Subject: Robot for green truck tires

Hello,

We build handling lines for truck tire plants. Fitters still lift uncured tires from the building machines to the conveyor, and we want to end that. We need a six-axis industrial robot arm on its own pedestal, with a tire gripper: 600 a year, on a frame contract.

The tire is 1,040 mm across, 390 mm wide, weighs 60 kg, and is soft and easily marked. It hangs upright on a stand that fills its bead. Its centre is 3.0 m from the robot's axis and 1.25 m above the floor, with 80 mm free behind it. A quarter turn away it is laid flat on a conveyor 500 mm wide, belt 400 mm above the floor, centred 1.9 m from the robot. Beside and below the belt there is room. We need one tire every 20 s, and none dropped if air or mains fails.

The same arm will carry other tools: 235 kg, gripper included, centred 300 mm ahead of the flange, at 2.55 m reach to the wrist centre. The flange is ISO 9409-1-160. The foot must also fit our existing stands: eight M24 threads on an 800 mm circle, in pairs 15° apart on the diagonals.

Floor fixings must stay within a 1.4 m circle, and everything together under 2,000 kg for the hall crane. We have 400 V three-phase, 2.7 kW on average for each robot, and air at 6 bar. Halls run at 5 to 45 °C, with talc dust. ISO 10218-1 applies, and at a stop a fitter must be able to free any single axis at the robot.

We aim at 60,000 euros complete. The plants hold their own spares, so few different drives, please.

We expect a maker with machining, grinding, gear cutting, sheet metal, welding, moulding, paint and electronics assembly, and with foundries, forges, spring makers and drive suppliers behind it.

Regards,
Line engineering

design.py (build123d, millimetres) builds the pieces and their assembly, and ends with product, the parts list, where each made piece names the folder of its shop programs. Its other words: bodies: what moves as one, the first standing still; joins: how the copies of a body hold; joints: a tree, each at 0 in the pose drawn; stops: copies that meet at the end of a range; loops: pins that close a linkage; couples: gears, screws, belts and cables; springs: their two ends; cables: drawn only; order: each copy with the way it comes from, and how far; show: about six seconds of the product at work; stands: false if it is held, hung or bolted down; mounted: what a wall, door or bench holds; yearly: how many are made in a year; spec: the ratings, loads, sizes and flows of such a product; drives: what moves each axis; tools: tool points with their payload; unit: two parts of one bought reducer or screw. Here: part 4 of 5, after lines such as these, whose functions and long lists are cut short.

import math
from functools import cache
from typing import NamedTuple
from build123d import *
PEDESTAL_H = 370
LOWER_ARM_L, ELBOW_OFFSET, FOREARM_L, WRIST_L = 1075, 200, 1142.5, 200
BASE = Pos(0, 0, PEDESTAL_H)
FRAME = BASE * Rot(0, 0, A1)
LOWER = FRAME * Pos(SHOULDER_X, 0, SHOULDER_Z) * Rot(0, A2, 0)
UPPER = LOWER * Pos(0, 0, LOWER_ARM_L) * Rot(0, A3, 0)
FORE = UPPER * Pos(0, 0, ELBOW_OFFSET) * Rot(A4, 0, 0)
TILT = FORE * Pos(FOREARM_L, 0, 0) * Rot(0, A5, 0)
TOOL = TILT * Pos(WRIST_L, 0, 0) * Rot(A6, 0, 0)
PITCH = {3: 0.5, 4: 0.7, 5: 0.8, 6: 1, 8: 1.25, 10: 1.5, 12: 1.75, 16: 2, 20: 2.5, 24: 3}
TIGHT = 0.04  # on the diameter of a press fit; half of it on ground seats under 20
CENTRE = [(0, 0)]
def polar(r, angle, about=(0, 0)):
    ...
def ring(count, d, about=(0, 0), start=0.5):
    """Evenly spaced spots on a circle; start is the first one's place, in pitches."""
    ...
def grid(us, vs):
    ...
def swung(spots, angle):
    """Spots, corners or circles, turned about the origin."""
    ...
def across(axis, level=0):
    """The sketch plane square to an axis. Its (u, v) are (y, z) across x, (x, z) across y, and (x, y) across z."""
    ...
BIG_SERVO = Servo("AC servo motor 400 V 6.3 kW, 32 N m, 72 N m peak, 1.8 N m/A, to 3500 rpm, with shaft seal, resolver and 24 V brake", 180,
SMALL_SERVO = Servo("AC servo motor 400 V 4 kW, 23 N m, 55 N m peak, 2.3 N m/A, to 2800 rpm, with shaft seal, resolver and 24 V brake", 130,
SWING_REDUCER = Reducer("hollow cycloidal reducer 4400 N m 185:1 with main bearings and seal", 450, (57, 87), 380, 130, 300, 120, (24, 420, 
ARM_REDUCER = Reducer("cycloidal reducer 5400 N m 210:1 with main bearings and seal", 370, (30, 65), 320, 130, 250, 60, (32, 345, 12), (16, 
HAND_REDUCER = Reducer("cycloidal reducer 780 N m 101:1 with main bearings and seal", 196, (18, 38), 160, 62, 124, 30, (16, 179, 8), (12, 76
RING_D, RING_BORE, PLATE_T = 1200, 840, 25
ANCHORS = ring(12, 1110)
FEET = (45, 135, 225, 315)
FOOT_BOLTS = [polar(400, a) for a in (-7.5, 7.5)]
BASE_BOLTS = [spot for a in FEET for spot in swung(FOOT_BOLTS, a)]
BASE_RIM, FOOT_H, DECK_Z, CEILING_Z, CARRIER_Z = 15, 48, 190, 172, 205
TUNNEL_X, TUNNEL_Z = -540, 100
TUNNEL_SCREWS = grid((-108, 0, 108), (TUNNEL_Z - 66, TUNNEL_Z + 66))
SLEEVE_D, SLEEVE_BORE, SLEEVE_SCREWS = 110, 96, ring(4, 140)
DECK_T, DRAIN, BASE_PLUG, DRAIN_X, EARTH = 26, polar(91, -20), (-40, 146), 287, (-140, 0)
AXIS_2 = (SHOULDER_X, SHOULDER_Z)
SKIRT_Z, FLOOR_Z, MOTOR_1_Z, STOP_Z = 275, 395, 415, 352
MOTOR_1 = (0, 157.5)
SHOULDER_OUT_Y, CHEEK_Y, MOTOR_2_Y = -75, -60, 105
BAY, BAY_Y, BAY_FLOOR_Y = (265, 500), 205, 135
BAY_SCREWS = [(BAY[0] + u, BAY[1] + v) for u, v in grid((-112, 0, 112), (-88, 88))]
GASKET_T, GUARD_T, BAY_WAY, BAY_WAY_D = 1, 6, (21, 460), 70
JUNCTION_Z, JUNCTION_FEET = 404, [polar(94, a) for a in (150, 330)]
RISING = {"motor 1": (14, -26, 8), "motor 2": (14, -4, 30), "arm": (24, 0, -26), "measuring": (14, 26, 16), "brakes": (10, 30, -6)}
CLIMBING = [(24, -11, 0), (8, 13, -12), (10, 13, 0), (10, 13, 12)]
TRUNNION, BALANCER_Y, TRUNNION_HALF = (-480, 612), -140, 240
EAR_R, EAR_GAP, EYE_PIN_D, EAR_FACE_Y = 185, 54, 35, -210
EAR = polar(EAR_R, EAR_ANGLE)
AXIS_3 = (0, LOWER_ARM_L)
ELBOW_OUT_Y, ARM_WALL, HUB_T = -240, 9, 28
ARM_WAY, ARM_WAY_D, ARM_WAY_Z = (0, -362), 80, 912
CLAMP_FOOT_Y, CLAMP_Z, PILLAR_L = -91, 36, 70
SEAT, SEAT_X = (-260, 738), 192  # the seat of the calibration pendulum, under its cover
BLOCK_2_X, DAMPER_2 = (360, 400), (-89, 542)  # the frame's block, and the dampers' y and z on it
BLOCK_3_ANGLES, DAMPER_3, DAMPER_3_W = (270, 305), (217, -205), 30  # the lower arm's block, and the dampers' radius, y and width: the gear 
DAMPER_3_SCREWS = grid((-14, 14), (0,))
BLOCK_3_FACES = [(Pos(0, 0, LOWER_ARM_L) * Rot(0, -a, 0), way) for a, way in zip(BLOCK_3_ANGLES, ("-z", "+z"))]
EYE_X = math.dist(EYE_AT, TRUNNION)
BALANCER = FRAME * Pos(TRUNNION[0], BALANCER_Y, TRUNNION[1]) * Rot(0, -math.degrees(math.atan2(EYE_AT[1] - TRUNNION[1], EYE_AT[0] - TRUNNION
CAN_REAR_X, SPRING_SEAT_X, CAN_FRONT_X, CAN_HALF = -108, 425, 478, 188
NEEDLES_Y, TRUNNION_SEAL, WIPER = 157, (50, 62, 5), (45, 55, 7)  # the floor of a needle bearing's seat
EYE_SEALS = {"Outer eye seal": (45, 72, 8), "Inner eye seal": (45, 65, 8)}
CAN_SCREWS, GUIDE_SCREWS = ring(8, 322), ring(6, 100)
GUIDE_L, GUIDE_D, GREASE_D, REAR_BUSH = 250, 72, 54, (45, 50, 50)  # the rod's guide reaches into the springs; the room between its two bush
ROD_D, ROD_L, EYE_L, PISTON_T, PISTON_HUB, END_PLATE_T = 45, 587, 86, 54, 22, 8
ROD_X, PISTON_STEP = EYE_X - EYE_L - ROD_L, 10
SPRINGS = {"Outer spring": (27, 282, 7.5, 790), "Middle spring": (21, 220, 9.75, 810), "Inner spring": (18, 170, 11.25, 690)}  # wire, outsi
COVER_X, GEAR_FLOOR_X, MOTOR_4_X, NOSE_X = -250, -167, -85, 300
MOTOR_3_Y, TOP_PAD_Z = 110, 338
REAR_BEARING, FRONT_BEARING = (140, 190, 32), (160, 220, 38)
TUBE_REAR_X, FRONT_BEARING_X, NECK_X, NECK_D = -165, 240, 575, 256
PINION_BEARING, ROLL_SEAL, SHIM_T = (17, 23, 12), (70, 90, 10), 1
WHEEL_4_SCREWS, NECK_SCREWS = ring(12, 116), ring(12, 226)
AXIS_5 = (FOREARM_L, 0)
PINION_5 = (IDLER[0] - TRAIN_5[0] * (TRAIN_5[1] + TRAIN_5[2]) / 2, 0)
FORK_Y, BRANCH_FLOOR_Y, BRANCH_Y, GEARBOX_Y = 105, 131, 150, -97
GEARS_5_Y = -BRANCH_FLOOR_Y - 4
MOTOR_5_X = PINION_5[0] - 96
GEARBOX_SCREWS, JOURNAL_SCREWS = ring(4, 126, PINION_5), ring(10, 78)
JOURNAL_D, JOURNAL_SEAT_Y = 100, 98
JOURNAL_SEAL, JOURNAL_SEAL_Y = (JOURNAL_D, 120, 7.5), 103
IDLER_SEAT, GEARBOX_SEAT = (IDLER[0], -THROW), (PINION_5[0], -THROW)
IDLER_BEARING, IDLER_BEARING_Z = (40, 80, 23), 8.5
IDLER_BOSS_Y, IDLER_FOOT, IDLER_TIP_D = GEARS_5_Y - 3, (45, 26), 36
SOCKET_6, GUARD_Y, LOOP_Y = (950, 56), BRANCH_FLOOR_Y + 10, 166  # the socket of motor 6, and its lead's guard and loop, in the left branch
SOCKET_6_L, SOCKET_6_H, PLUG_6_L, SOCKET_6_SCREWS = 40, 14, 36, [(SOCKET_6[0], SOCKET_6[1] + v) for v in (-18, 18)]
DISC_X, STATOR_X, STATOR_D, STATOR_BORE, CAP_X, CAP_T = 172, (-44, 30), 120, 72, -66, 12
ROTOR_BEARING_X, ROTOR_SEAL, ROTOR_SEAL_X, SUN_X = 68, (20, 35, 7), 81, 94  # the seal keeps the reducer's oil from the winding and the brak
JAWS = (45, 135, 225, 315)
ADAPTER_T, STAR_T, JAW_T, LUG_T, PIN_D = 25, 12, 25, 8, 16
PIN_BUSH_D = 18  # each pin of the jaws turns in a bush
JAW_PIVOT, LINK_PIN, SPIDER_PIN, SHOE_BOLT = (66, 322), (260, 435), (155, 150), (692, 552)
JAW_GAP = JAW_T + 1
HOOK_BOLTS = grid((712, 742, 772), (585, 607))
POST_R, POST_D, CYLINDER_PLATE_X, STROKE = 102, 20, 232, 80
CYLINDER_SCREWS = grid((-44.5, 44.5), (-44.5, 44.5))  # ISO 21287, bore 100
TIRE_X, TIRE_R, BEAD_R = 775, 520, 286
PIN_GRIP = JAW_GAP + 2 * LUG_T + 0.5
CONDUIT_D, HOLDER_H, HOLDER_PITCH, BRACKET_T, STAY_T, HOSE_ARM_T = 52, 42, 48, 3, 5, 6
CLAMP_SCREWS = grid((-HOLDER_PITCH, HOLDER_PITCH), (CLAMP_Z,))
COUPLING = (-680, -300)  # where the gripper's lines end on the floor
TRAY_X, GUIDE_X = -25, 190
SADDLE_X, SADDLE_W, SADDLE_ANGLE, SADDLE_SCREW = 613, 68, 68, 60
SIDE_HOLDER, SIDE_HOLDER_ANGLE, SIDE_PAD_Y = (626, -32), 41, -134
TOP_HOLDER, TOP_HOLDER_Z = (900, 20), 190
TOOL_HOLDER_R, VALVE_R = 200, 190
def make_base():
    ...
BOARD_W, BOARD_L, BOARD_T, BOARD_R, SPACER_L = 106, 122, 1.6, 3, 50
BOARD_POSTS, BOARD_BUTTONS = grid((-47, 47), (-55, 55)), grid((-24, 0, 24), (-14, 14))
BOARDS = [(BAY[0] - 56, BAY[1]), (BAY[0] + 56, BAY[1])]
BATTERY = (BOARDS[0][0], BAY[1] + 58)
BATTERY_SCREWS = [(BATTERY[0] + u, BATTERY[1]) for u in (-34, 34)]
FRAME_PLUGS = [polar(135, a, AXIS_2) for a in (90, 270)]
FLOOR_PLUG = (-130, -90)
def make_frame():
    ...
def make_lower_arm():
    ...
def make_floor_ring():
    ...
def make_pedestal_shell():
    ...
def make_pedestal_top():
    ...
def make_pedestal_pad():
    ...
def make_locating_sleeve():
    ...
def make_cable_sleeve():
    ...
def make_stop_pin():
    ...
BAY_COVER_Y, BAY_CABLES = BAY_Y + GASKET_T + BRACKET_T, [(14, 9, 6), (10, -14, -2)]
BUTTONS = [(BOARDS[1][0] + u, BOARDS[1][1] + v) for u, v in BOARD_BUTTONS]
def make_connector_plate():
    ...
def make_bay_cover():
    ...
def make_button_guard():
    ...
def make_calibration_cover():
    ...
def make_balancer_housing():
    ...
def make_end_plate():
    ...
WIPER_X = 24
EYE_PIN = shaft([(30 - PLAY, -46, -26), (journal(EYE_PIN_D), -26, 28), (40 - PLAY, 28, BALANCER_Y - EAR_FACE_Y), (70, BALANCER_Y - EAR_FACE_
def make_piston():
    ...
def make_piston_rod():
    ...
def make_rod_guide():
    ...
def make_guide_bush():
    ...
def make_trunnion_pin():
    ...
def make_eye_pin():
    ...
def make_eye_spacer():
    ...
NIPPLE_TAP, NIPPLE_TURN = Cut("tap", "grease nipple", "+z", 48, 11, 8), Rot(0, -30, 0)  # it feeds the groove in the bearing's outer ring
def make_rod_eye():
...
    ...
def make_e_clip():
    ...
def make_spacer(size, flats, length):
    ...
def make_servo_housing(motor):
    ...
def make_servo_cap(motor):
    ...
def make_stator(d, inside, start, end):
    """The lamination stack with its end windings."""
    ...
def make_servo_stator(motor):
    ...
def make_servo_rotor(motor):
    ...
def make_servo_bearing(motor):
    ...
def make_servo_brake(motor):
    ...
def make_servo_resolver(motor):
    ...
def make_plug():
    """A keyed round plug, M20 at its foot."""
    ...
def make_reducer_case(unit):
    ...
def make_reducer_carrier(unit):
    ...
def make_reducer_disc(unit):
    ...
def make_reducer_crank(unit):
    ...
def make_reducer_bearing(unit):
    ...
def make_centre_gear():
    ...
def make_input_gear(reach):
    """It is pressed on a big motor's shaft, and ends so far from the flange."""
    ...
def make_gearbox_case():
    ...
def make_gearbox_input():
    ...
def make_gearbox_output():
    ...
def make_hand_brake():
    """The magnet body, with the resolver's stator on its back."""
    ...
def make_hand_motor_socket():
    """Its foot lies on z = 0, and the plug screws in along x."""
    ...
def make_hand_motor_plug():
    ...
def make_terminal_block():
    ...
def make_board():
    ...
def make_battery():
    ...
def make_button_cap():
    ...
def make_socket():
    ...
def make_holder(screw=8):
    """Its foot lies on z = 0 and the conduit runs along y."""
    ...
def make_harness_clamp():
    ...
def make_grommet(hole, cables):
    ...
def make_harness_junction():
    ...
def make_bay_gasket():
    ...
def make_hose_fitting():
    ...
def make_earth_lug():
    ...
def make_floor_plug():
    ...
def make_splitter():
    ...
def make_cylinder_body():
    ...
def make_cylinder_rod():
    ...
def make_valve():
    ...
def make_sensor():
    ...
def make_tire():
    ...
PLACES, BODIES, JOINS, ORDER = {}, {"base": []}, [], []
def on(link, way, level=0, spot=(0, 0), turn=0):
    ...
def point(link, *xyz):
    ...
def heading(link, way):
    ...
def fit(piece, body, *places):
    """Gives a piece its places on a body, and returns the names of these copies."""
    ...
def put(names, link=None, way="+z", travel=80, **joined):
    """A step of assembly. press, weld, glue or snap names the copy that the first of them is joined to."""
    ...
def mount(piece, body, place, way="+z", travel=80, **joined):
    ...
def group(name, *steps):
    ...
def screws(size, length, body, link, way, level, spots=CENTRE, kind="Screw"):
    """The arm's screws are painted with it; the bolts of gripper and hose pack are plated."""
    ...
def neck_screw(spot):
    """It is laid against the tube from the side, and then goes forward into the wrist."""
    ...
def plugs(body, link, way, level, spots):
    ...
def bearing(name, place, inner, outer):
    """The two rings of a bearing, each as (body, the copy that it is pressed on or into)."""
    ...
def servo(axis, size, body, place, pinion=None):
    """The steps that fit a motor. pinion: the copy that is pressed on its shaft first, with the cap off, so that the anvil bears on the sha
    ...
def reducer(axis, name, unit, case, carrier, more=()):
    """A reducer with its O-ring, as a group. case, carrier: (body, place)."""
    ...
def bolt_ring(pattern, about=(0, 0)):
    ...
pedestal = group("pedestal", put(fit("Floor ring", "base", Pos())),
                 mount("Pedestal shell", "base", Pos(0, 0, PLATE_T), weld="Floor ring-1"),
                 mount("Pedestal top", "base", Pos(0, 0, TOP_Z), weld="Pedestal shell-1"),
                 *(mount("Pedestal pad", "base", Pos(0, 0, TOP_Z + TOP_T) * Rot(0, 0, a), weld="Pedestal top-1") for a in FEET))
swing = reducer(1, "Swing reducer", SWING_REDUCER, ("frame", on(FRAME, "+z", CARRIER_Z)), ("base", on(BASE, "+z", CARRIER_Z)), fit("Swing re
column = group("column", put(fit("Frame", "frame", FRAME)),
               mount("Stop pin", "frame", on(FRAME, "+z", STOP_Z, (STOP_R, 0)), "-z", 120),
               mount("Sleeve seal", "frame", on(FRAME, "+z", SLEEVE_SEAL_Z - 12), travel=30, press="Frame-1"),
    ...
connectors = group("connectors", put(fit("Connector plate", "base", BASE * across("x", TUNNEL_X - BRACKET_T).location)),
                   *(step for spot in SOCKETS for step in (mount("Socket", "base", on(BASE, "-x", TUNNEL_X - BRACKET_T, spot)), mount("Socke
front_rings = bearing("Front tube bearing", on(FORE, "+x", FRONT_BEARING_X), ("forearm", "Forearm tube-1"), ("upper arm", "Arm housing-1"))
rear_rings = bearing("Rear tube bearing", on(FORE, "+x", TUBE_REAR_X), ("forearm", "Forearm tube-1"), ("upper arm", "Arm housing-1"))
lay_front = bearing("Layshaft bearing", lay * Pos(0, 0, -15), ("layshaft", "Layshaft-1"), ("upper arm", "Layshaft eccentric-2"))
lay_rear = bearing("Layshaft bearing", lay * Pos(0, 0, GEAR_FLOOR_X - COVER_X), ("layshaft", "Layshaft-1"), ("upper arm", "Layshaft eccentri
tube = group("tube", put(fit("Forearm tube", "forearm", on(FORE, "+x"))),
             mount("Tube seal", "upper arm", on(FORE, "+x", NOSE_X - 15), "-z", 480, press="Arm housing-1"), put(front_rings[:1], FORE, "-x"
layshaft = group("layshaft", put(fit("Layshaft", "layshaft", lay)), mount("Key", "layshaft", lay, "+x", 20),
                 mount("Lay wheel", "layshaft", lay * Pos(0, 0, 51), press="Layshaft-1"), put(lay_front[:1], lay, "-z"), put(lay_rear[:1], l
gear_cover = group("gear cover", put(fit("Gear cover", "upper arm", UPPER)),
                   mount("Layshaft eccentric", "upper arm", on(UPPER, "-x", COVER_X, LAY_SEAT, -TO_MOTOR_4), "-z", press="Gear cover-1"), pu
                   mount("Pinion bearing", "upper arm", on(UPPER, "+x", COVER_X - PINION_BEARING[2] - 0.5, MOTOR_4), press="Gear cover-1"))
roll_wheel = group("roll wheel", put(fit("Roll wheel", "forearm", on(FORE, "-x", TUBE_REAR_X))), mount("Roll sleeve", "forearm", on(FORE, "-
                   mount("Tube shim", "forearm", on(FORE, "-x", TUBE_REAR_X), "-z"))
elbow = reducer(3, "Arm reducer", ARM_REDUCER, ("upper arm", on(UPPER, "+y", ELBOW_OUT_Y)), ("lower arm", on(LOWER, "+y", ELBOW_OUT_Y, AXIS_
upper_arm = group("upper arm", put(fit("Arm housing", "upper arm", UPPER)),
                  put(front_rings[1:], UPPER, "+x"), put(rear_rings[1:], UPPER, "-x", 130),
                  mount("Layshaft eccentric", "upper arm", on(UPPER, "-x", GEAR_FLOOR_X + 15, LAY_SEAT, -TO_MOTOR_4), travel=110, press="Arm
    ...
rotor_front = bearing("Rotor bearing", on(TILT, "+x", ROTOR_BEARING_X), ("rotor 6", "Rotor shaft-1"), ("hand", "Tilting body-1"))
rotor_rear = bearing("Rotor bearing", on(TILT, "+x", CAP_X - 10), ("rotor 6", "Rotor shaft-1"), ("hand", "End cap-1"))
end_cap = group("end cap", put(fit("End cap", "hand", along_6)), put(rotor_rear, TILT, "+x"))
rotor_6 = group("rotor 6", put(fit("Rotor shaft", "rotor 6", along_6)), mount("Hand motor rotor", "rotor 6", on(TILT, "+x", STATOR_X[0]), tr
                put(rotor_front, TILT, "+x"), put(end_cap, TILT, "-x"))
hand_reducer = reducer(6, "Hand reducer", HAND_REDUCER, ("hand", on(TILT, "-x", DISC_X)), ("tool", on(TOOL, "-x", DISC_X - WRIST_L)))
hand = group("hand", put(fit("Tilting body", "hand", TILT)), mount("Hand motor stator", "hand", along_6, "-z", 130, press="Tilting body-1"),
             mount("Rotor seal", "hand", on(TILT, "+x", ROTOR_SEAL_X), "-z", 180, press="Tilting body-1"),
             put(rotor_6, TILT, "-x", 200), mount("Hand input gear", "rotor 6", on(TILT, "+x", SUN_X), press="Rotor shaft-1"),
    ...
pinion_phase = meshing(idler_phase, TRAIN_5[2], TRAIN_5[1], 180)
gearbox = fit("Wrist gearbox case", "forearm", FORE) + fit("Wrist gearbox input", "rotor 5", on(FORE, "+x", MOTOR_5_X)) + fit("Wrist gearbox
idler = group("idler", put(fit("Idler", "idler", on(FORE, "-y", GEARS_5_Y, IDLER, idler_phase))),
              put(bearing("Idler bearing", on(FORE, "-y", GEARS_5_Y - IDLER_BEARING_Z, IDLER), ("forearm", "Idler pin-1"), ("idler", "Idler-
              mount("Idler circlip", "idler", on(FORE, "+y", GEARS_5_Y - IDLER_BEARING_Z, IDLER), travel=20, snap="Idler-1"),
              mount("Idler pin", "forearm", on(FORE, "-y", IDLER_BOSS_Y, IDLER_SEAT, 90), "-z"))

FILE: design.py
wrist = group("wrist", put(fit("Wrist housing", "forearm", FORE)), mount("Gearbox eccentric", "forearm", on(FORE, "-y", GEARBOX_Y, GEARBOX_SEAT, 90), "-z", 320),
              put(gearbox, FORE, "+y", 320), screws(10, 40, "forearm", FORE, "-y", 11 - BRANCH_FLOOR_Y, GEARBOX_SCREWS),
              *servo(5, "Small", "forearm", on(FORE, "-x", MOTOR_5_X)), put(hand, FORE, "+x", 340),
              *(step for k, (way, s) in enumerate((("-y", -1), ("+y", 1)), 1) for step in (
                  mount("Journal seal", "forearm", on(FORE, way, s * JOURNAL_SEAL_Y, AXIS_5), press="Wrist housing-1"),
                  put(group(f"journal {k}", put(fit("Journal", "hand", on(TILT, way))), mount("Journal shim", "hand", on(TILT, way, s * BRANCH_FLOOR_Y), "-z"),
                            put(bearing("Journal bearing", on(FORE, way, s * (BRANCH_FLOOR_Y - 20), AXIS_5), ("hand", f"Journal-{k}"), ("forearm", "Wrist housing-1")), on(TILT, way), "-z")), TILT, way))),
              screws(12, 60, "hand", TILT, "+y", BRANCH_FLOOR_Y + 10, JOURNAL_SCREWS), mount("Cable guard", "hand", on(TILT, "+y", GUARD_Y), press="Journal-2"),
              mount("Hand motor socket", "forearm", on(FORE, "+y", BRANCH_FLOOR_Y, SOCKET_6)), screws(5, 12, "forearm", FORE, "+y", BRANCH_FLOOR_Y + 3, SOCKET_6_SCREWS, "Bolt"),
              mount("Hand motor plug", "forearm", on(FORE, "-x", SOCKET_6[0] - SOCKET_6_L / 2, (BRANCH_FLOOR_Y + SOCKET_6_H, SOCKET_6[1])), travel=15),
              mount("Bend wheel", "hand", on(TILT, "-y", GEARS_5_Y)), screws(12, 80, "hand", TILT, "-y", GEARS_5_Y - WEB_5, JOURNAL_SCREWS),
              put(idler, FORE, "-y"), screws(10, 70, "forearm", FORE, "-y", IDLER_BOSS_Y - IDLER_SCREW_Z, [IDLER_SEAT]),
              mount("Bend pinion", "pinion 5", on(FORE, "-y", GEARS_5_Y, PINION_5, pinion_phase), press="Wrist gearbox output-1"),
              *(step for side in (FORE, FORE * Rot(180, 0, 0)) for step in (
                  *(mount(pin, "forearm", on(side, "+y", BRANCH_Y - 12, spot, 90), press="Wrist housing-1") for pin, spot in zip(("Diamond pin 8x20", "Dowel 8x20"), BRANCH_DOWELS)),
                  mount("Wrist cover", "forearm", side, "+y"), screws(8, 30, "forearm", side, "+y", BRANCH_Y + 13, BRANCH_SCREWS), plugs("forearm", side, "+y", BRANCH_Y + 32, [WRIST_PLUG]))),
              mount("Dowel 10x28", "forearm", on(FORE, "-x", NECK_X + 14, (113, 0)), press="Wrist housing-1"))
JOINS.append(["Wrist gearbox input-1", "Small motor rotor-2", "press"])  # it is the gearbox's own clamp hub, tightened through the left branch

# Balancer: it is built under a press, which holds the springs until the eye is screwed on, with thread locker
EYE = BALANCER * Pos(EYE_X, 0, 0)
piston = group("piston", put(fit("Piston rod", "balancer rod", on(BALANCER, "+x", ROD_X))), mount("Piston", "balancer rod", on(BALANCER, "+x", ROD_X - PISTON_T), "-z"),
               mount("Nut M24", "balancer rod", on(BALANCER, "-x", ROD_X - PISTON_HUB)))
rod_guide = group("rod guide", put(fit("Rod guide", "balancer", on(BALANCER, "+x", CAN_FRONT_X))),
                  mount("Rear guide bush", "balancer", on(BALANCER, "+x", CAN_FRONT_X - GUIDE_L), "-z", press="Rod guide-1"))

balancer = group("balancer", put(fit("Balancer housing", "balancer", BALANCER)),
                 *(mount(name, "balancer", on(BALANCER, way, s * y), press="Balancer housing-1") for way, s in (("-y", -1), ("+y", 1)) for name, y in (("Trunnion bearing", NEEDLES_Y), ("Trunnion seal", CAN_HALF - TRUNNION_SEAL[2]))),
                 put(rod_guide, BALANCER, "+x", GUIDE_L + 10), screws(8, 30, "balancer", BALANCER, "+x", CAN_FRONT_X + 12, GUIDE_SCREWS),
                 mount("Guide bush", "balancer", on(BALANCER, "+x", CAN_FRONT_X), press="Rod guide-1"), mount("Rod wiper", "balancer", on(BALANCER, "+x", CAN_FRONT_X + WIPER_X), press="Guide bush-1"),
                 *(mount(name, "balancer", on(BALANCER, "-x", SPRING_SEAT_X), travel=550) for name in SPRINGS), put(piston, BALANCER, "-x", 780),
                 mount("Rod eye", "balancer rod", EYE, "+x"), put(bearing("Eye bearing", on(EYE, "-y", 11.5), ("lower arm", "Eye pin-1"), ("balancer rod", "Rod eye-1")), EYE, "-y"),
                 *(mount(name, "balancer rod", on(EYE, way, y), press="Rod eye-1") for name, way, y in zip(EYE_SEALS, ("-y", "+y"), (-13, 13))),
                 *(mount("Eye spacer", "lower arm", on(EYE, way)) for way in ("-y", "+y")), mount("Grease nipple", "balancer rod", on(EYE * NIPPLE_TURN, "+z", NIPPLE_TAP.level), travel=20),
                 mount("End plate", "balancer", on(BALANCER, "-x", CAN_REAR_X)), screws(10, 25, "balancer", BALANCER, "-x", CAN_REAR_X - END_PLATE_T, CAN_SCREWS))

# Gripper
FACE = on(TOOL, "+x")
STAR_X = ADAPTER_T + STAR_T
LINK_ANGLE = math.degrees(math.atan2(LINK_PIN[1] - SPIDER_PIN[1], LINK_PIN[0] - SPIDER_PIN[0]))
RIB_ANGLE = math.degrees(math.atan2(RIB_ENDS[1][1] - RIB_ENDS[0][1], RIB_ENDS[1][0] - RIB_ENDS[0][0]))
JAW_PLANES = [TOOL * Rot(a, 0, 0) for a in JAWS]
TOOL_HOLDER = on(FACE * Rot(0, 0, 315), "-z", ADAPTER_T, (TOOL_HOLDER_R, 0))
VALVE = on(FACE * Rot(0, 0, 45), "-z", ADAPTER_T, (VALVE_R, 0))
star = group("star", put(fit("Star plate", "tool", on(TOOL, "+x", ADAPTER_T))),
             *(mount("Pivot lug", "tool", jaw * Pos(0, 0, z), "+x", weld="Star plate-1") for jaw in JAW_PLANES for z in (JAW_GAP / 2, -JAW_GAP / 2 - LUG_T)),
             *(mount("Star rib", "tool", FACE * Rot(0, 0, a) * Pos(RIB_ENDS[0][0], s * RIB_ENDS[0][1], STAR_X) * Rot(0, 0, s * RIB_ANGLE) * Rot(90, 0, 0) * Pos(0, 0, -LUG_T / 2), "+y", weld="Star plate-1") for a in JAWS for s in (1, -1)),
             put(fit("Post", "tool", *(on(FACE, "+z", STAR_X, spot) for spot in POSTS)), FACE), screws(10, 30, "tool", FACE, "-z", ADAPTER_T, POSTS, "Bolt"),
             mount("Conduit holder", "tool", TOOL_HOLDER), screws(8, 20, "tool", FACE, "-z", ADAPTER_T - 10, TOOL_HOLDER_SCREWS, "Bolt"),
             mount("Valve", "tool", VALVE), screws(5, 35, "tool", FACE, "-z", ADAPTER_T - 26, VALVE_SCREWS, "Bolt"))
CYLINDER = on(TOOL, "+x", CYLINDER_PLATE_X + STAR_T)
SENSOR_KNEE = on(TOOL, "+x", CYLINDER_PLATE_X - BRACKET_T / 2, (0, -SENSOR_KNEE_R), -90) * Rot(0, SENSOR_TILT, 0)
SENSOR = SENSOR_KNEE * Pos(SENSOR_LEG, 0, -BRACKET_T / 2)
cylinder_plate = group("cylinder plate", put(fit("Cylinder plate", "tool", on(TOOL, "+x", CYLINDER_PLATE_X))), mount("Sensor bracket", "tool", SENSOR_KNEE, "-z", weld="Cylinder plate-1"))
actuator = group("actuator", put(fit("Cylinder body", "tool", CYLINDER) + fit("Cylinder rod", "spider", CYLINDER)),
                 put(cylinder_plate, FACE, "-z", 100), screws(10, 30, "tool", FACE, "-z", CYLINDER_PLATE_X, CYLINDER_SCREWS, "Bolt"),
                 mount("Tire sensor", "tool", SENSOR), mount("Sensor nut", "tool", on(SENSOR, "-z"), travel=20),
                 mount("Spider", "spider", on(TOOL, "+x", SPIDER_PIN[0] - JAW_T / 2, turn=45), "-z"), screws(12, 45, "spider", FACE, "-z", SPIDER_PIN[0] - JAW_T / 2, kind="Bolt"),
                 *(mount("Spider bush", "spider", on(FACE, "+z", SPIDER_PIN[0] - JAW_T / 2, spot), "-z", press="Spider-1") for spot in POSTS),
                 *(mount("Pin bush", "spider", jaw * Pos(*SPIDER_PIN, -JAW_T / 2), travel=30, press="Spider-1") for jaw in JAW_PLANES))


def pinned(body, jaw, spot):
    head = jaw * Pos(*spot, -JAW_GAP / 2 - LUG_T)
    return [mount("Clevis pin", body, head, "-z", 52), mount("E-clip", body, head * Pos(0, 0, PIN_GRIP + 0.02), "-x", 20)]


def jaw_steps(k, jaw):
    body, link = f"jaw {k}", f"link {k}"
    shoe = group(f"shoe {k}", put(fit("Shoe", body, jaw * Pos(SHOE_BOLT[0], 0, 0) * Rot(-90, 0, 0))),
                 mount("Shoe lug", body, jaw * Pos(0, 0, JAW_T / 2), "+y", weld=f"Shoe-{k}"))
    arm = group(f"arm {k}", put(fit("Jaw arm", body, jaw * Pos(0, 0, -JAW_T / 2))),
                *(mount("Pin bush", body, jaw * Pos(*spot, -JAW_T / 2), travel=30, press=f"Jaw arm-{k}") for spot in (JAW_PIVOT, LINK_PIN)))
    return [put(arm, jaw, "+x"), *pinned("tool", jaw, JAW_PIVOT),
            *(mount("Link", link, jaw * Pos(*SPIDER_PIN, z) * Rot(0, 0, LINK_ANGLE), way, 30) for z, way in ((JAW_GAP / 2, "+z"), (-JAW_GAP / 2 - LUG_T, "-z"))),
            *pinned(link, jaw, SPIDER_PIN), *pinned(link, jaw, LINK_PIN), put(shoe, jaw, "-y", 60),
            screws(12, 50, body, jaw, "-z", -JAW_T / 2, [SHOE_BOLT], "Bolt"), mount("Nut M12", body, on(jaw, "+z", JAW_T / 2 + LUG_T, SHOE_BOLT), travel=20)]


def hook_steps(k, jaw):
    body = f"jaw {k}"
    return [mount("Hook", body, jaw, "+y", 200), screws(8, 50, body, jaw, "-z", -JAW_T / 2, HOOK_BOLTS, "Bolt"), put(fit("Nut M8", body, *(on(jaw, "+z", 24.5, spot) for spot in HOOK_BOLTS)), jaw, travel=15)]


def board_steps(name, centre):
    posts = [(centre[0] + u, centre[1] + v) for u, v in BOARD_POSTS]
    return [put(fit("Spacer", "frame", *(on(FRAME, "+y", BAY_FLOOR_Y, spot) for spot in posts)), FRAME, "+y"),
            mount(name, "frame", on(FRAME, "+y", BAY_FLOOR_Y + SPACER_L, centre)), screws(4, 8, "frame", FRAME, "+y", BAY_FLOOR_Y + SPACER_L + BOARD_T, posts, "Bolt")]


# Hose pack
HOLDER_SCREWS = grid((-HOLDER_PITCH, HOLDER_PITCH), (0,))
HOLDER_1 = on(FORE, "-y", SIDE_PAD_Y - STAY_T, SIDE_HOLDER, SIDE_HOLDER_ANGLE)
HOLDER_2 = on(FORE, "+z", TOP_HOLDER_Z, TOP_HOLDER)
TRAY_HOLDER = on(UPPER, "+z", TOP_PAD_Z + BRACKET_T, (TRAY_X, 0))
SPLITTER = on(UPPER, "+z", TOP_PAD_Z + STAY_T, (GUIDE_X, 0))
saddle = group("saddle", put(fit("Saddle", "forearm", FORE * Pos(SADDLE_X, 0, 0))), mount("Hose arm", "forearm", FORE * Pos(0, TOP_HOLDER[1], 0), weld="Saddle-1"),
               mount("Conduit holder", "forearm", HOLDER_2), screws(8, 30, "forearm", HOLDER_2, "+z", 10, HOLDER_SCREWS, "Bolt"),
               put(fit("Nut M8", "forearm", *(on(HOLDER_2, "-z", -HOSE_ARM_T, spot) for spot in HOLDER_SCREWS)), HOLDER_2, "-z", 20))

ORDER += [
    put(pedestal), put(fit("Anchor", "base", *(Pos(*spot, PLATE_T) for spot in ANCHORS)), BASE, travel=40),
    put(fit("Locating sleeve", "base", *(on(BASE, "+z", 0, spot) for spot in BASE_BOLTS[::4])), BASE), put(column, BASE),
    *({"put": fit(name, "base", *(on(BASE, "+z", z, spot) for spot in swung(FOOT_BOLTS, a))), "path": [[0, 0, 100], [*polar(400, a), 0]]} for a in FEET for name, z in (("Washer M24", FOOT_H), ("Screw M24x90", FOOT_H + 4))),
    put(connectors, BASE, "-x"), screws(6, 12, "base", BASE, "-x", TUNNEL_X - BRACKET_T, TUNNEL_SCREWS), plugs("base", BASE, "+x", 338, [BASE_PLUG]),
    *servo(1, "Big", "frame", on(FRAME, "+z", MOTOR_1_Z, MOTOR_1), fit("Swing input gear", "rotor 1", on(FRAME, "+z", MOTOR_1_Z, MOTOR_1))),
    plugs("frame", FRAME, "+z", FLOOR_Z - 1, [FLOOR_PLUG]), plugs("frame", FRAME, "+y", MOTOR_2_Y - 5, FRAME_PLUGS),
    put(reducer(2, "Arm reducer", ARM_REDUCER, ("frame", on(FRAME, "+y", SHOULDER_OUT_Y, AXIS_2)), ("lower arm", on(LOWER, "+y", SHOULDER_OUT_Y))), FRAME, "-y", 140),
    screws(12, 60, "frame", FRAME, "-y", SHOULDER_OUT_Y + ARM_REDUCER.seat[0], bolt_ring(ARM_REDUCER.case_screws, AXIS_2)),
    *servo(2, "Big", "frame", on(FRAME, "+y", MOTOR_2_Y, AXIS_2), fit("Shoulder input gear", "rotor 2", on(FRAME, "+y", MOTOR_2_Y, AXIS_2))),
    mount("Harness junction", "frame", FRAME, travel=60), screws(6, 25, "frame", FRAME, "+z", JUNCTION_Z + 8, JUNCTION_FEET, "Bolt"),
    mount("Bay grommet", "frame", on(FRAME, "+x", 114, BAY_WAY), "-z", 50, press="Frame-1"),
    *(mount("Damper", "frame", on(FRAME, way, x, DAMPER_2), travel=25) for way, x in zip(("-x", "+x"), BLOCK_2_X)),
    put(group("pinned lower arm", put(fit("Lower arm", "lower arm", LOWER)),
              *(mount("Diamond pin 10x28", "lower arm", on(LOWER, "+y", y - 14, polar(ARM_REDUCER.carrier_screws[1] / 2, 0, axis)), press="Lower arm-1") for y, axis in ((SHOULDER_OUT_Y, (0, 0)), (ELBOW_OUT_Y, AXIS_3)))), LOWER, "-y", 200),
    screws(16, 55, "lower arm", LOWER, "-y", SHOULDER_OUT_Y - HUB_T, bolt_ring(ARM_REDUCER.carrier_screws)),
    put(fit("Pillar", "lower arm", *(on(LOWER, "-y", CLAMP_FOOT_Y, spot) for spot in CLAMP_SCREWS)), LOWER, "-y", 240),
    mount("Harness clamp", "lower arm", on(LOWER, "-y", CLAMP_FOOT_Y - PILLAR_L, (0, CLAMP_Z)), travel=200), screws(6, 20, "lower arm", LOWER, "-y", CLAMP_FOOT_Y - PILLAR_L - 10, CLAMP_SCREWS),
    mount("Arm grommet", "lower arm", on(LOWER, "+z", ARM_WAY_Z, ARM_WAY), travel=60, press="Lower arm-1"),
    *(step for turn, way in BLOCK_3_FACES for place in [on(LOWER * turn, way, 0, DAMPER_3)]
      for step in (mount("Elbow damper", "lower arm", place, travel=18), screws(6, 16, "lower arm", place, "+z", BRACKET_T, DAMPER_3_SCREWS))),
    mount("Calibration cover", "lower arm", on(LOWER, "+x", SEAT_X, SEAT)), screws(6, 10, "lower arm", LOWER, "+x", SEAT_X + BRACKET_T, [SEAT], "Bolt"),
    put(upper_arm, LOWER, "+y", 100), screws(16, 55, "lower arm", LOWER, "-y", ELBOW_OUT_Y - HUB_T, bolt_ring(ARM_REDUCER.carrier_screws, AXIS_3)),
    put(wrist, FORE, "+x", 190), *(neck_screw(spot) for spot in NECK_SCREWS),
    put(balancer, BALANCER, "-x", 900),
    *(step for way, s in (("-y", -1), ("+y", 1)) for step in (mount("Trunnion pin", "frame", on(FRAME, way, BALANCER_Y, TRUNNION), travel=110),
                                                              screws(8, 25, "frame", FRAME, way, BALANCER_Y + s * (TRUNNION_HALF + 10), ring(4, 92, TRUNNION)),
                                                              mount("Grease nipple", "frame", on(FRAME, way, BALANCER_Y + s * (TRUNNION_HALF + 10), TRUNNION), travel=20))),
    mount("Eye pin", "lower arm", on(LOWER, "-y", BALANCER_Y, EAR), travel=220), screws(6, 16, "lower arm", LOWER, "-y", BALANCER_Y - EYE_PIN[-1][1], ring(4, 56, EAR)),
    mount("Battery", "frame", on(FRAME, "+y", BAY_FLOOR_Y, BATTERY)), screws(4, 8, "frame", FRAME, "+y", BAY_FLOOR_Y + 3, BATTERY_SCREWS, "Bolt"),
    *board_steps("Measurement board", BOARDS[0]), *board_steps("Brake release board", BOARDS[1]),
    mount("Bay gasket", "frame", on(FRAME, "+y", BAY_Y, BAY), glue="Frame-1"), put(fit("Sealing washer", "frame", *(on(FRAME, "+y", BAY_Y, spot) for spot in BAY_SCREWS)), FRAME, "+y"),
    put(group("bay cover", put(fit("Bay cover", "frame", FRAME * across("y", BAY_COVER_Y).location)), mount("Button guard", "frame", on(FRAME, "+y", BAY_COVER_Y, BOARDS[1]), weld="Bay cover-1")), FRAME, "+y"),
    screws(6, 12, "frame", FRAME, "+y", BAY_COVER_Y, BAY_SCREWS),
    *(mount("Button cap", "frame", on(FRAME, "+y", BAY_COVER_Y, spot), travel=20, snap="Bay cover-1") for spot in BUTTONS),
    mount("Hose tray", "upper arm", on(UPPER, "+z", TOP_PAD_Z, (TRAY_X, 0), 90)), mount("Conduit holder", "upper arm", TRAY_HOLDER), screws(8, 25, "upper arm", TRAY_HOLDER, "+z", 10, HOLDER_SCREWS, "Bolt"),
    mount("Cable guide", "upper arm", on(UPPER, "+z", TOP_PAD_Z, (GUIDE_X, 0), 90)), mount("Harness splitter", "upper arm", SPLITTER), screws(8, 20, "upper arm", UPPER, "+z", TOP_PAD_Z + STAY_T + 5, GUIDE_PAD_SCREWS, "Bolt"),
    put(saddle, FORE), *(screws(8, 14, "forearm", FORE * Rot(s * SADDLE_SCREW, 0, 0), "+z", NECK_D / 2 + BRACKET_T, [(SADDLE_X, 0)], "Bolt") for s in (1, -1)),
    mount("Side plate", "forearm", HOLDER_1 * Pos(0, 0, -STAY_T)), mount("Conduit holder", "forearm", HOLDER_1), screws(8, 25, "forearm", HOLDER_1, "+z", 10, HOLDER_SCREWS, "Bolt"),
    mount("Adapter", "tool", FACE), put(star, FACE), screws(12, 55, "tool", FACE, "+z", STAR_X, GRIPPER_SCREWS, "Bolt"), put(actuator, FACE, travel=120), screws(10, 30, "tool", FACE, "+z", CYLINDER_PLATE_X + STAR_T, POSTS, "Bolt"),
    *(step for k, jaw in enumerate(JAW_PLANES, 1) for step in jaw_steps(k, jaw)),
    mount("Floor plug", "base", Pos(*COUPLING)), mount("Tire", "tool", on(TOOL, "+x", TIRE_X), travel=300),
    *(step for k, jaw in enumerate(JAW_PLANES, 1) for step in hook_steps(k, jaw))]


# ---- Joints and cables
def hinge(name, parent, body, link, way, at=(0, 0, 0), limits=None, posed=0):
    return {"name": name, "type": "hinge", "on": parent, "moves": body, "at": point(link, *at), "axis": heading(link, way), **({"range": [v - posed for v in limits]} if limits else {})}


LINKS = {"base": BASE, "frame": FRAME, "lower arm": LOWER, "upper arm": UPPER, "forearm": FORE, "hand": TILT, "tool": TOOL}


def cable(d, finish, *legs):
    """legs: (body, spots...). A spot is (x, y, z) in that body's link, and may name the way that the cable runs there."""
    spots = [(body, Vector(point(LINKS[body], *spot[:3])), spot[3:]) for body, *run in legs for spot in run]
    through = []
    for k, (body, here, way) in enumerate(spots):
        runs = [(b[1] - a[1]).normalized() for a, b in zip(spots[max(k - 1, 0):k + 1], spots[max(k - 1, 0) + 1:k + 2])]
        through.append([body, list(here), heading(LINKS[body], way[0]) if way else [round(v, 4) for v in sum(runs, Vector()).normalized()]])
    return {"d": d, "finish": finish, "through": through}


def rising(name, socket_y, socket_z, *legs):
    """A cable from a socket in the base's tunnel up through axis 1 and the junction over it."""
    d, x, y = RISING[name]
    return cable(d, BLACK, ("base", (TUNNEL_X + 27, socket_y, socket_z, "+x"), (-300, socket_y, socket_z, "+x"), (x - 100, y, socket_z - 25, "+x"), (x, y, 175, "+z")),
                 ("frame", (x, y, JUNCTION_Z + 16, "+z")), *legs)


def into_the_bay(k):
    """Through the grommet to the back of a board."""
    (_, y, z), (x, middle) = BAY_CABLES[k], BOARDS[k]
    return ("frame", *((at, BAY_WAY[0] + y, BAY_WAY[1] + z, "+x") for at in (80, 132)), (x, 112, middle, "+y"), (x, BOARD_BACK_Y, middle, "+y"))


def resolver_lead(u, v):
    """From the junction, inside the measuring cable's sheath, to its own plug on the board."""
    return cable(3, BLACK, ("frame", (*RISING["measuring"][1:], JUNCTION_Z + 16, "+z")), into_the_bay(0)[:-1], ("frame", (BOARDS[0][0] + u, BOARD_BACK_Y, BAY[1] - v, "+y")))


def through_lower_arm(k, bow):
    """In at the shoulder, through clamp and grommet, and out of the elbow in a bow that is long enough for axis 3."""
    (_, x, y), clamp = CLIMBING[k], CLAMP_FOOT_Y - PILLAR_L - HOLDER_H
    return ("lower arm", (x, -320, -68 - y, "+y"), *((x, clamp + y, CLAMP_Z + z, "+z") for z in (-18, 22)), (x, y - 250, 560), (x, ARM_WAY[1] + y, ARM_WAY_Z - 30, "+z"), (x, ARM_WAY[1] + y, ARM_WAY_Z + 20, "+z"),
            (x - 24, y - 428, 1050), (x - 36 + bow, y - 470, 1160), (x + bow, y - 410, 1262))


BLACK, BLUE = "black rubber", "#3f6fd8 plastic"
BOARD_BACK_Y = BAY_FLOOR_Y + SPACER_L - 1
PLUG_4_X, PLUG_5_X = MOTOR_4_X + SMALL_SERVO.length + 36, MOTOR_5_X - SMALL_SERVO.length - 36
CONDUIT_END = (-17, 118, -165, (0, -1, -1))


def into_the_tube(d, z, *legs):
    """From the splitter round the gear case, and along axis 4 into the tube, where it twists over its whole length."""
    return cable(d, BLACK, ("upper arm", (GUIDE_X - 10, 44, 360 + z, "+y"), (110, 170, 318 + z), (-30, 305, 255 + z), (-235, 318, 208 + z, "-x"), (-312, 235, ELBOW_OFFSET + z), (-335, 62, ELBOW_OFFSET + z, "-y"),
                            (COVER_X - 25, 0, ELBOW_OFFSET + z, "+x")), *legs)


LOOP_6 = [(118 - 5 * k, 100 - 50 * k) for k in range(8)] + [(88, -298)]  # radius and angle: the lead of motor 6 winds up and unwinds like a clock spring


def round_axis_5(x, r, angle):
    (u, v), (du, dv) = polar(r, angle), polar(1, angle - 90)
    return x + u, LOOP_Y, v, (du, 0, dv)


ROUND_THE_PEDESTAL = [(232, 660, -360), (238, 605, -336), (246, 520, -337), (258, 500, -337), (270, 500, -337), (284, 500, -337), (294, 520, -337), (301, 600, -337)]


def air_line(finish, d, k):
    """From the floor, up through the lower arm and over the housing into the conduit. k: its place in the bundle."""
    s = 12 * (k - 1)
    return cable(d, finish, ("base", (COUPLING[0] - s, COUPLING[1] - 30, 12 - PEDESTAL_H, "-y"), (-590 - s, -470 - s, -360),
                             *((*polar(r + s, a), z) for a, r, z in ROUND_THE_PEDESTAL), (600 + s, -690 - s, -362), (300, -660 - s, -340), (70 - s, -625 - s, -312),
                             (10 - 3 * s, -560, -225), (25 - 3 * s, -540, -120), (150 - s, -540, 30), (150 - s, -480, 170)),
                 ("frame", (150 - s, -420, 320), (230 - s, -400, 510), (255 - s, -385, 640)), through_lower_arm(k + 1, 15),
                 ("upper arm", (-10 - s, -270, 215), (-40 - s, -150, 290), (TRAY_X - s, -85, 392), (TRAY_X - s, 0, 394, "+y"), (20 - s, 90, 425), (150, 30 + s, 450), (270, -45 + s, 425), (365, -95 + s, 335)),
                 ("forearm", (500, -165 + s, 105), (592, -181 + s, 8, (0.66, 0, -0.75))))


def placed(name, piece):
    return [place * piece for place in PLACES[name]]


if __name__ == "__main__":
    assembly = Compound(children=[
        *placed("Floor ring", make_floor_ring()),  # Floor ring
        *placed("Pedestal shell", make_pedestal_shell()),  # Pedestal shell
        *placed("Pedestal top", make_pedestal_top()),  # Pedestal top
        *placed("Pedestal pad", make_pedestal_pad()),  # Pedestal pad
        *placed("Swing reducer centre gear", make_centre_gear()),  # Swing reducer centre gear
        *placed("Swing reducer case", make_reducer_case(SWING_REDUCER)),  # Swing reducer case
        *placed("Swing reducer carrier", make_reducer_carrier(SWING_REDUCER)),  # Swing reducer carrier
        *placed("Swing reducer main bearing", make_reducer_bearing(SWING_REDUCER)),  # Swing reducer main bearing
        *placed("Swing reducer disc", make_reducer_disc(SWING_REDUCER)),  # Swing reducer disc
        *placed("Swing reducer crank", make_reducer_crank(SWING_REDUCER)),  # Swing reducer crank
        *placed("Swing reducer O-ring", make_o_ring(SWING_REDUCER.body - 5, 3)),  # Swing reducer O-ring
        *placed("Frame", make_frame()),  # Frame
        *placed("Stop pin", make_stop_pin()),  # Stop pin
        *placed("Sleeve seal", make_ring(SLEEVE_D, 130, 12)),  # Sleeve seal
        *placed("Screw M12x55", make_screw(12, 55)),  # Screw M12x55
        *placed("Dowel 10x28", make_dowel(10, 28)),  # Dowel 10x28
        *placed("Base", make_base()),  # Base
        *placed("Diamond pin 10x28", make_diamond_pin(10, 28, 14)),  # Diamond pin 10x28
        *placed("Screw M16x60", make_screw(16, 60)),  # Screw M16x60
        *placed("Cable sleeve", make_cable_sleeve()),  # Cable sleeve
        *placed("Sleeve O-ring", make_o_ring(SLEEVE_D - 5, 3)),  # Sleeve O-ring
        *placed("Screw M6x20", make_screw(6, 20)),  # Screw M6x20
        *placed("Hose fitting", make_hose_fitting()),  # Hose fitting
        *placed("Earth lug", make_earth_lug()),  # Earth lug
        *placed("Bolt M6x10", make_screw(6, 10)),  # Bolt M6x10
        *placed("Connector plate", make_connector_plate()),  # Connector plate
        *placed("Socket", make_socket()),  # Socket
        *placed("Socket nut", make_ring(50, 62, 6)),  # Socket nut
        *placed("Front tube bearing inner", make_race(*FRONT_BEARING, inner=True)),  # Front tube bearing inner
        *placed("Front tube bearing outer", make_race(*FRONT_BEARING, inner=False)),  # Front tube bearing outer
        *placed("Rear tube bearing inner", make_race(*REAR_BEARING, inner=True)),  # Rear tube bearing inner
        *placed("Rear tube bearing outer", make_race(*REAR_BEARING, inner=False)),  # Rear tube bearing outer
        *placed("Layshaft bearing inner", make_race(25, 52, 15, inner=True)),  # Layshaft bearing inner
        *placed("Layshaft bearing outer", make_race(25, 52, 15, inner=False)),  # Layshaft bearing outer
        *placed("Forearm tube", make_forearm_tube()),  # Forearm tube
        *placed("Tube seal", make_ring(190, FRONT_BEARING[1], 15)),  # Tube seal
        *placed("Layshaft", make_layshaft()),  # Layshaft
        *placed("Key", make_key()),  # Key
        *placed("Lay wheel", make_lay_wheel()),  # Lay wheel
        *placed("Gear cover", make_gear_cover()),  # Gear cover
        *placed("Layshaft eccentric", make_layshaft_eccentric()),  # Layshaft eccentric
        *placed("Pinion bearing", make_ring(*PINION_BEARING)),  # Pinion bearing
        *placed("Roll wheel", make_roll_wheel()),  # Roll wheel
        *placed("Roll sleeve", make_roll_sleeve()),  # Roll sleeve
        *placed("Tube shim", make_ring(REAR_BEARING[0], 154, SHIM_T)),  # Tube shim
        *placed("Arm reducer case", make_reducer_case(ARM_REDUCER)),  # Arm reducer case
        *placed("Arm reducer carrier", make_reducer_carrier(ARM_REDUCER)),  # Arm reducer carrier
        *placed("Arm reducer main bearing", make_reducer_bearing(ARM_REDUCER)),  # Arm reducer main bearing
        *placed("Arm reducer disc", make_reducer_disc(ARM_REDUCER)),  # Arm reducer disc
        *placed("Arm reducer crank", make_reducer_crank(ARM_REDUCER)),  # Arm reducer crank
        *placed("Arm reducer O-ring", make_o_ring(ARM_REDUCER.body - 5, 3)),  # Arm reducer O-ring
        *placed("Arm housing", make_arm_housing()),  # Arm housing
        *placed("Screw M10x40", make_screw(10, 40)),  # Screw M10x40
        *placed("Dowel 8x20", make_dowel(8, 20)),  # Dowel 8x20
        *placed("Diamond pin 8x20", make_diamond_pin(8, 20, 8)),  # Diamond pin 8x20
        *placed("Screw M8x25", make_screw(8, 25)),  # Screw M8x25
        *placed("Roll seal", make_ring(*ROLL_SEAL)),  # Roll seal
        *placed("Oil plug", make_oil_plug(20, 12, 6)),  # Oil plug
        *placed("Screw M12x60", make_screw(12, 60)),  # Screw M12x60
        *placed("Roll pinion", make_roll_pinion()),  # Roll pinion
        *placed("Small motor rotor", make_servo_rotor(SMALL_SERVO)),  # Small motor rotor
        *placed("Small motor housing", make_servo_housing(SMALL_SERVO)),  # Small motor housing
        *placed("Small motor stator", make_servo_stator(SMALL_SERVO)),  # Small motor stator
        *placed("Small motor bearing", make_servo_bearing(SMALL_SERVO)),  # Small motor bearing
        *placed("Small motor brake", make_servo_brake(SMALL_SERVO)),  # Small motor brake
        *placed("Small motor resolver", make_servo_resolver(SMALL_SERVO)),  # Small motor resolver
        *placed("Small motor cap", make_servo_cap(SMALL_SERVO)),  # Small motor cap
        *placed("Small motor O-ring", make_o_ring(SMALL_SERVO.pilot - 5, 3)),  # Small motor O-ring
        *placed("Motor plug", make_plug()),  # Motor plug
        *placed("Screw M8x30", make_screw(8, 30)),  # Screw M8x30
        *placed("Elbow input gear", make_input_gear(220)),  # Elbow input gear

        *placed("Big motor rotor", make_servo_rotor(BIG_SERVO)),  # Big motor rotor
        *placed("Big motor housing", make_servo_housing(BIG_SERVO)),  # Big motor housing
        *placed("Big motor stator", make_servo_stator(BIG_SERVO)),  # Big motor stator
        *placed("Big motor bearing", make_servo_bearing(BIG_SERVO)),  # Big motor bearing
        *placed("Big motor brake", make_servo_brake(BIG_SERVO)),  # Big motor brake
        *placed("Big motor resolver", make_servo_resolver(BIG_SERVO)),  # Big motor resolver
        *placed("Big motor cap", make_servo_cap(BIG_SERVO)),  # Big motor cap
        *placed("Big motor O-ring", make_o_ring(BIG_SERVO.pilot - 5, 3)),  # Big motor O-ring
        *placed("Screw M12x35", make_screw(12, 35)),  # Screw M12x35
        *placed("Rotor bearing inner", make_race(20, 42, 12, inner=True)),  # Rotor bearing inner
        *placed("Rotor bearing outer", make_race(20, 42, 12, inner=False)),  # Rotor bearing outer
        *placed("Rotor shaft", make_rotor_shaft()),  # Rotor shaft
        *placed("Hand motor rotor", make_ring(26, 70.5, STATOR_X[1] - STATOR_X[0])),  # Hand motor rotor
        *placed("Hand input gear", make_ring(14, HAND_REDUCER.sun, 18)),  # Hand input gear
        *placed("Hand reducer case", make_reducer_case(HAND_REDUCER)),  # Hand reducer case
        *placed("Hand reducer carrier", make_reducer_carrier(HAND_REDUCER)),  # Hand reducer carrier
        *placed("Hand reducer main bearing", make_reducer_bearing(HAND_REDUCER)),  # Hand reducer main bearing
        *placed("Hand reducer disc", make_reducer_disc(HAND_REDUCER)),  # Hand reducer disc
        *placed("Hand reducer crank", make_reducer_crank(HAND_REDUCER)),  # Hand reducer crank
        *placed("Hand reducer O-ring", make_o_ring(HAND_REDUCER.body - 5, 3)),  # Hand reducer O-ring
        *placed("Tilting body", make_tilting_body()),  # Tilting body
        *placed("Hand motor stator", make_stator(STATOR_D + 2 * TIGHT, STATOR_BORE, *STATOR_X)),  # Hand motor stator
        *placed("End cap", make_end_cap()),  # End cap
        *placed("Rotor seal", make_ring(*ROTOR_SEAL)),  # Rotor seal
        *placed("Terminal block", make_terminal_block()),  # Terminal block
        *placed("Hand oil plug", make_oil_plug(10, 8, 3)),  # Hand oil plug
        *placed("Diamond pin 6x16", make_diamond_pin(6, 16, 8)),  # Diamond pin 6x16
        *placed("Hand brake disc", make_ring(17, 76, 9.4)),  # Hand brake disc
        *placed("Hand brake", make_hand_brake()),  # Hand brake
        *placed("Screw M5x40", make_screw(5, 40)),  # Screw M5x40
        *placed("Hand resolver rotor", make_ring(12, 29, 18)),  # Hand resolver rotor
        *placed("Brake cover", make_brake_cover()),  # Brake cover
        *placed("Screw M6x30", make_screw(6, 30)),  # Screw M6x30
        *placed("Screw M8x35", make_screw(8, 35)),  # Screw M8x35
        *placed("Tool disc", make_tool_disc()),  # Tool disc
        *placed("Screw M10x25", make_screw(10, 25)),  # Screw M10x25
        *placed("Wrist gearbox case", make_gearbox_case()),  # Wrist gearbox case
        *placed("Wrist gearbox input", make_gearbox_input()),  # Wrist gearbox input
        *placed("Wrist gearbox output", make_gearbox_output()),  # Wrist gearbox output
        *placed("Idler", make_idler()),  # Idler
        *placed("Idler bearing inner", make_race(*IDLER_BEARING, inner=True)),  # Idler bearing inner
        *placed("Idler bearing outer", make_race(*IDLER_BEARING, inner=False)),  # Idler bearing outer
        *placed("Idler circlip", make_circlip()),  # Idler circlip
        *placed("Idler pin", make_idler_pin()),  # Idler pin
        *placed("Wrist housing", make_wrist_housing()),  # Wrist housing
        *placed("Journal bearing inner", make_race(JOURNAL_D, 140, 20, inner=True)),  # Journal bearing inner
        *placed("Journal bearing outer", make_race(JOURNAL_D, 140, 20, inner=False)),  # Journal bearing outer
        *placed("Journal", make_journal()),  # Journal
        *placed("Journal shim", make_ring(JOURNAL_D + 0.2, 111, SHIM_T)),  # Journal shim
        *placed("Bend wheel", make_bend_wheel()),  # Bend wheel
        *placed("Screw M12x80", make_screw(12, 80)),  # Screw M12x80
        *placed("Screw M10x70", make_screw(10, 70)),  # Screw M10x70
        *placed("Gearbox eccentric", make_gearbox_eccentric()),  # Gearbox eccentric
        *placed("Journal seal", make_ring(*JOURNAL_SEAL)),  # Journal seal
        *placed("Cable guard", make_cable_guard()),  # Cable guard
        *placed("Hand motor socket", make_hand_motor_socket()),  # Hand motor socket
        *placed("Hand motor plug", make_hand_motor_plug()),  # Hand motor plug
        *placed("Bolt M5x12", make_screw(5, 12)),  # Bolt M5x12
        *placed("Bend pinion", make_bend_pinion()),  # Bend pinion
        *placed("Wrist cover", make_wrist_cover()),  # Wrist cover
        *placed("Piston rod", make_piston_rod()),  # Piston rod
        *placed("Piston", make_piston()),  # Piston
        *placed("Nut M24", make_nut(24)),  # Nut M24
        *placed("Balancer housing", make_balancer_housing()),  # Balancer housing
        *placed("Trunnion bearing", make_ring(50, 62, 25)),  # Trunnion bearing
        *placed("Rod guide", make_rod_guide()),  # Rod guide
        *placed("Guide bush", make_guide_bush()),  # Guide bush
        *placed("Rear guide bush", make_ring(*REAR_BUSH)),  # Rear guide bush
        *placed("Outer spring", make_spring("Outer spring")),  # Outer spring
        *placed("Middle spring", make_spring("Middle spring")),  # Middle spring
        *placed("Inner spring", make_spring("Inner spring")),  # Inner spring
        *placed("Rod eye", make_rod_eye()),  # Rod eye
        *placed("Eye bearing inner", make_race(EYE_PIN_D, 72, 23, inner=True)),  # Eye bearing inner
        *placed("Eye bearing outer", make_race(EYE_PIN_D, 72, 23, inner=False)),  # Eye bearing outer
        *placed("Eye spacer", make_eye_spacer()),  # Eye spacer
        *placed("Outer eye seal", make_ring(*EYE_SEALS["Outer eye seal"])),  # Outer eye seal
        *placed("Inner eye seal", make_ring(*EYE_SEALS["Inner eye seal"])),  # Inner eye seal
        *placed("Trunnion seal", make_ring(*TRUNNION_SEAL)),  # Trunnion seal
        *placed("Rod wiper", make_ring(*WIPER)),  # Rod wiper
        *placed("Grease nipple", make_grease_nipple()),  # Grease nipple
        *placed("End plate", make_end_plate()),  # End plate
        *placed("Star plate", make_star_plate()),  # Star plate
        *placed("Pivot lug", make_pivot_lug()),  # Pivot lug
        *placed("Star rib", make_star_rib()),  # Star rib
        *placed("Post", make_post()),  # Post
        *placed("Bolt M10x30", make_screw(10, 30)),  # Bolt M10x30
        *placed("Conduit holder", make_holder()),  # Conduit holder
        *placed("Bolt M8x20", make_screw(8, 20)),  # Bolt M8x20
        *placed("Valve", make_valve()),  # Valve
        *placed("Bolt M5x35", make_screw(5, 35)),  # Bolt M5x35
        *placed("Cylinder body", make_cylinder_body()),  # Cylinder body
        *placed("Cylinder rod", make_cylinder_rod()),  # Cylinder rod
        *placed("Cylinder plate", make_cylinder_plate()),  # Cylinder plate
        *placed("Sensor bracket", make_sensor_bracket()),  # Sensor bracket
        *placed("Tire sensor", make_sensor()),  # Tire sensor
        *placed("Sensor nut", make_sensor_nut()),  # Sensor nut
        *placed("Spider", make_spider()),  # Spider
        *placed("Bolt M12x45", make_screw(12, 45)),  # Bolt M12x45
        *placed("Spider bush", make_ring(POST_D, 23, JAW_T)),  # Spider bush
        *placed("Pin bush", make_ring(PIN_D, PIN_BUSH_D, JAW_T)),  # Pin bush
        *placed("Saddle", make_saddle()),  # Saddle
        *placed("Hose arm", make_hose_arm()),  # Hose arm
        *placed("Bolt M8x30", make_screw(8, 30)),  # Bolt M8x30
        *placed("Nut M8", make_nut(8)),  # Nut M8
        *placed("Anchor", make_anchor()),  # Anchor
        *placed("Locating sleeve", make_locating_sleeve()),  # Locating sleeve
        *placed("Washer M24", make_ring(25, 44, 4)),  # Washer M24
        *placed("Screw M24x90", make_screw(24, 90)),  # Screw M24x90
        *placed("Screw M6x12", make_screw(6, 12)),  # Screw M6x12
        *placed("Swing input gear", make_input_gear(64)),  # Swing input gear
        *placed("Shoulder input gear", make_input_gear(64)),  # Shoulder input gear
        *placed("Harness junction", make_harness_junction()),  # Harness junction
        *placed("Bolt M6x25", make_screw(6, 25)),  # Bolt M6x25
        *placed("Bay grommet", make_grommet(BAY_WAY_D, BAY_CABLES)),  # Bay grommet
        *placed("Damper", make_damper()),  # Damper
        *placed("Elbow damper", make_elbow_damper()),  # Elbow damper
        *placed("Lower arm", make_lower_arm()),  # Lower arm
        *placed("Calibration cover", make_calibration_cover()),  # Calibration cover
        *placed("Screw M16x55", make_screw(16, 55)),  # Screw M16x55
        *placed("Pillar", make_spacer(6, 10, PILLAR_L)),  # Pillar
        *placed("Harness clamp", make_harness_clamp()),  # Harness clamp
        *placed("Arm grommet", make_grommet(ARM_WAY_D, CLIMBING)),  # Arm grommet
        *placed("Screw M12x45", make_screw(12, 45)),  # Screw M12x45
        *placed("Trunnion pin", make_trunnion_pin()),  # Trunnion pin
        *placed("Eye pin", make_eye_pin()),  # Eye pin
        *placed("Screw M6x16", make_screw(6, 16)),  # Screw M6x16
        *placed("Battery", make_battery()),  # Battery
        *placed("Bolt M4x8", make_screw(4, 8)),  # Bolt M4x8
        *placed("Spacer", make_spacer(4, 7, SPACER_L)),  # Spacer
        *placed("Measurement board", make_board()),  # Measurement board
        *placed("Brake release board", make_board()),  # Brake release board
        *placed("Bay gasket", make_bay_gasket()),  # Bay gasket
        *placed("Sealing washer", make_ring(6.7, 11, GASKET_T)),  # Sealing washer
        *placed("Bay cover", make_bay_cover()),  # Bay cover
        *placed("Button guard", make_button_guard()),  # Button guard
        *placed("Button cap", make_button_cap()),  # Button cap
        *placed("Hose tray", make_hose_tray()),  # Hose tray
        *placed("Bolt M8x25", make_screw(8, 25)),  # Bolt M8x25
        *placed("Cable guide", make_cable_guide()),  # Cable guide
        *placed("Harness splitter", make_splitter()),  # Harness splitter
        *placed("Bolt M8x14", make_screw(8, 14)),  # Bolt M8x14
        *placed("Side plate", make_side_plate()),  # Side plate
        *placed("Diamond pin 12x50", make_diamond_pin(12, 50, 36)),  # Diamond pin 12x50
        *placed("Adapter", make_adapter()),  # Adapter
        *placed("Bolt M12x55", make_screw(12, 55)),  # Bolt M12x55
        *placed("Shoe", make_shoe()),  # Shoe
        *placed("Shoe lug", make_shoe_lug()),  # Shoe lug
        *placed("Jaw arm", make_jaw_arm()),  # Jaw arm
        *placed("Clevis pin", make_clevis_pin()),  # Clevis pin
        *placed("E-clip", make_e_clip()),  # E-clip
        *placed("Link", make_link()),  # Link
        *placed("Bolt M12x50", make_screw(12, 50)),  # Bolt M12x50
        *placed("Nut M12", make_nut(12)),  # Nut M12
        *placed("Floor plug", make_floor_plug()),  # Floor plug
        *placed("Tire", make_tire()),  # Tire
        *placed("Hook", make_hook()),  # Hook
        *placed("Bolt M8x50", make_screw(8, 50)),  # Bolt M8x50
    ])

ORANGE, GREEN, GREY, SILVER = "#f26a1b paint", "#5d7051 paint", "#77797b paint", "#c3c5c8 paint"


def made(material, finish, *names, **more):
    return {name: {"folder": name.lower().replace(" ", "_"), "material": material, "finish": finish, **more} for name in names}


def bought(sold_as, finish, grams, material="steel", **more):
    return {"bought": sold_as, "finish": finish, "material": material, "grams": round(grams, 2 if grams < 5 else None), **more}


def threads(size, way, level, depth, spots=CENTRE, male=False, pitch=None):
    return [{"male": male, "d": size, "pitch": pitch or PITCH[size], "from": point(at, 0, 0, 0), "to": point(at, 0, 0, -depth)} for at in (on(Pos(), way, level, spot) for spot in spots)]
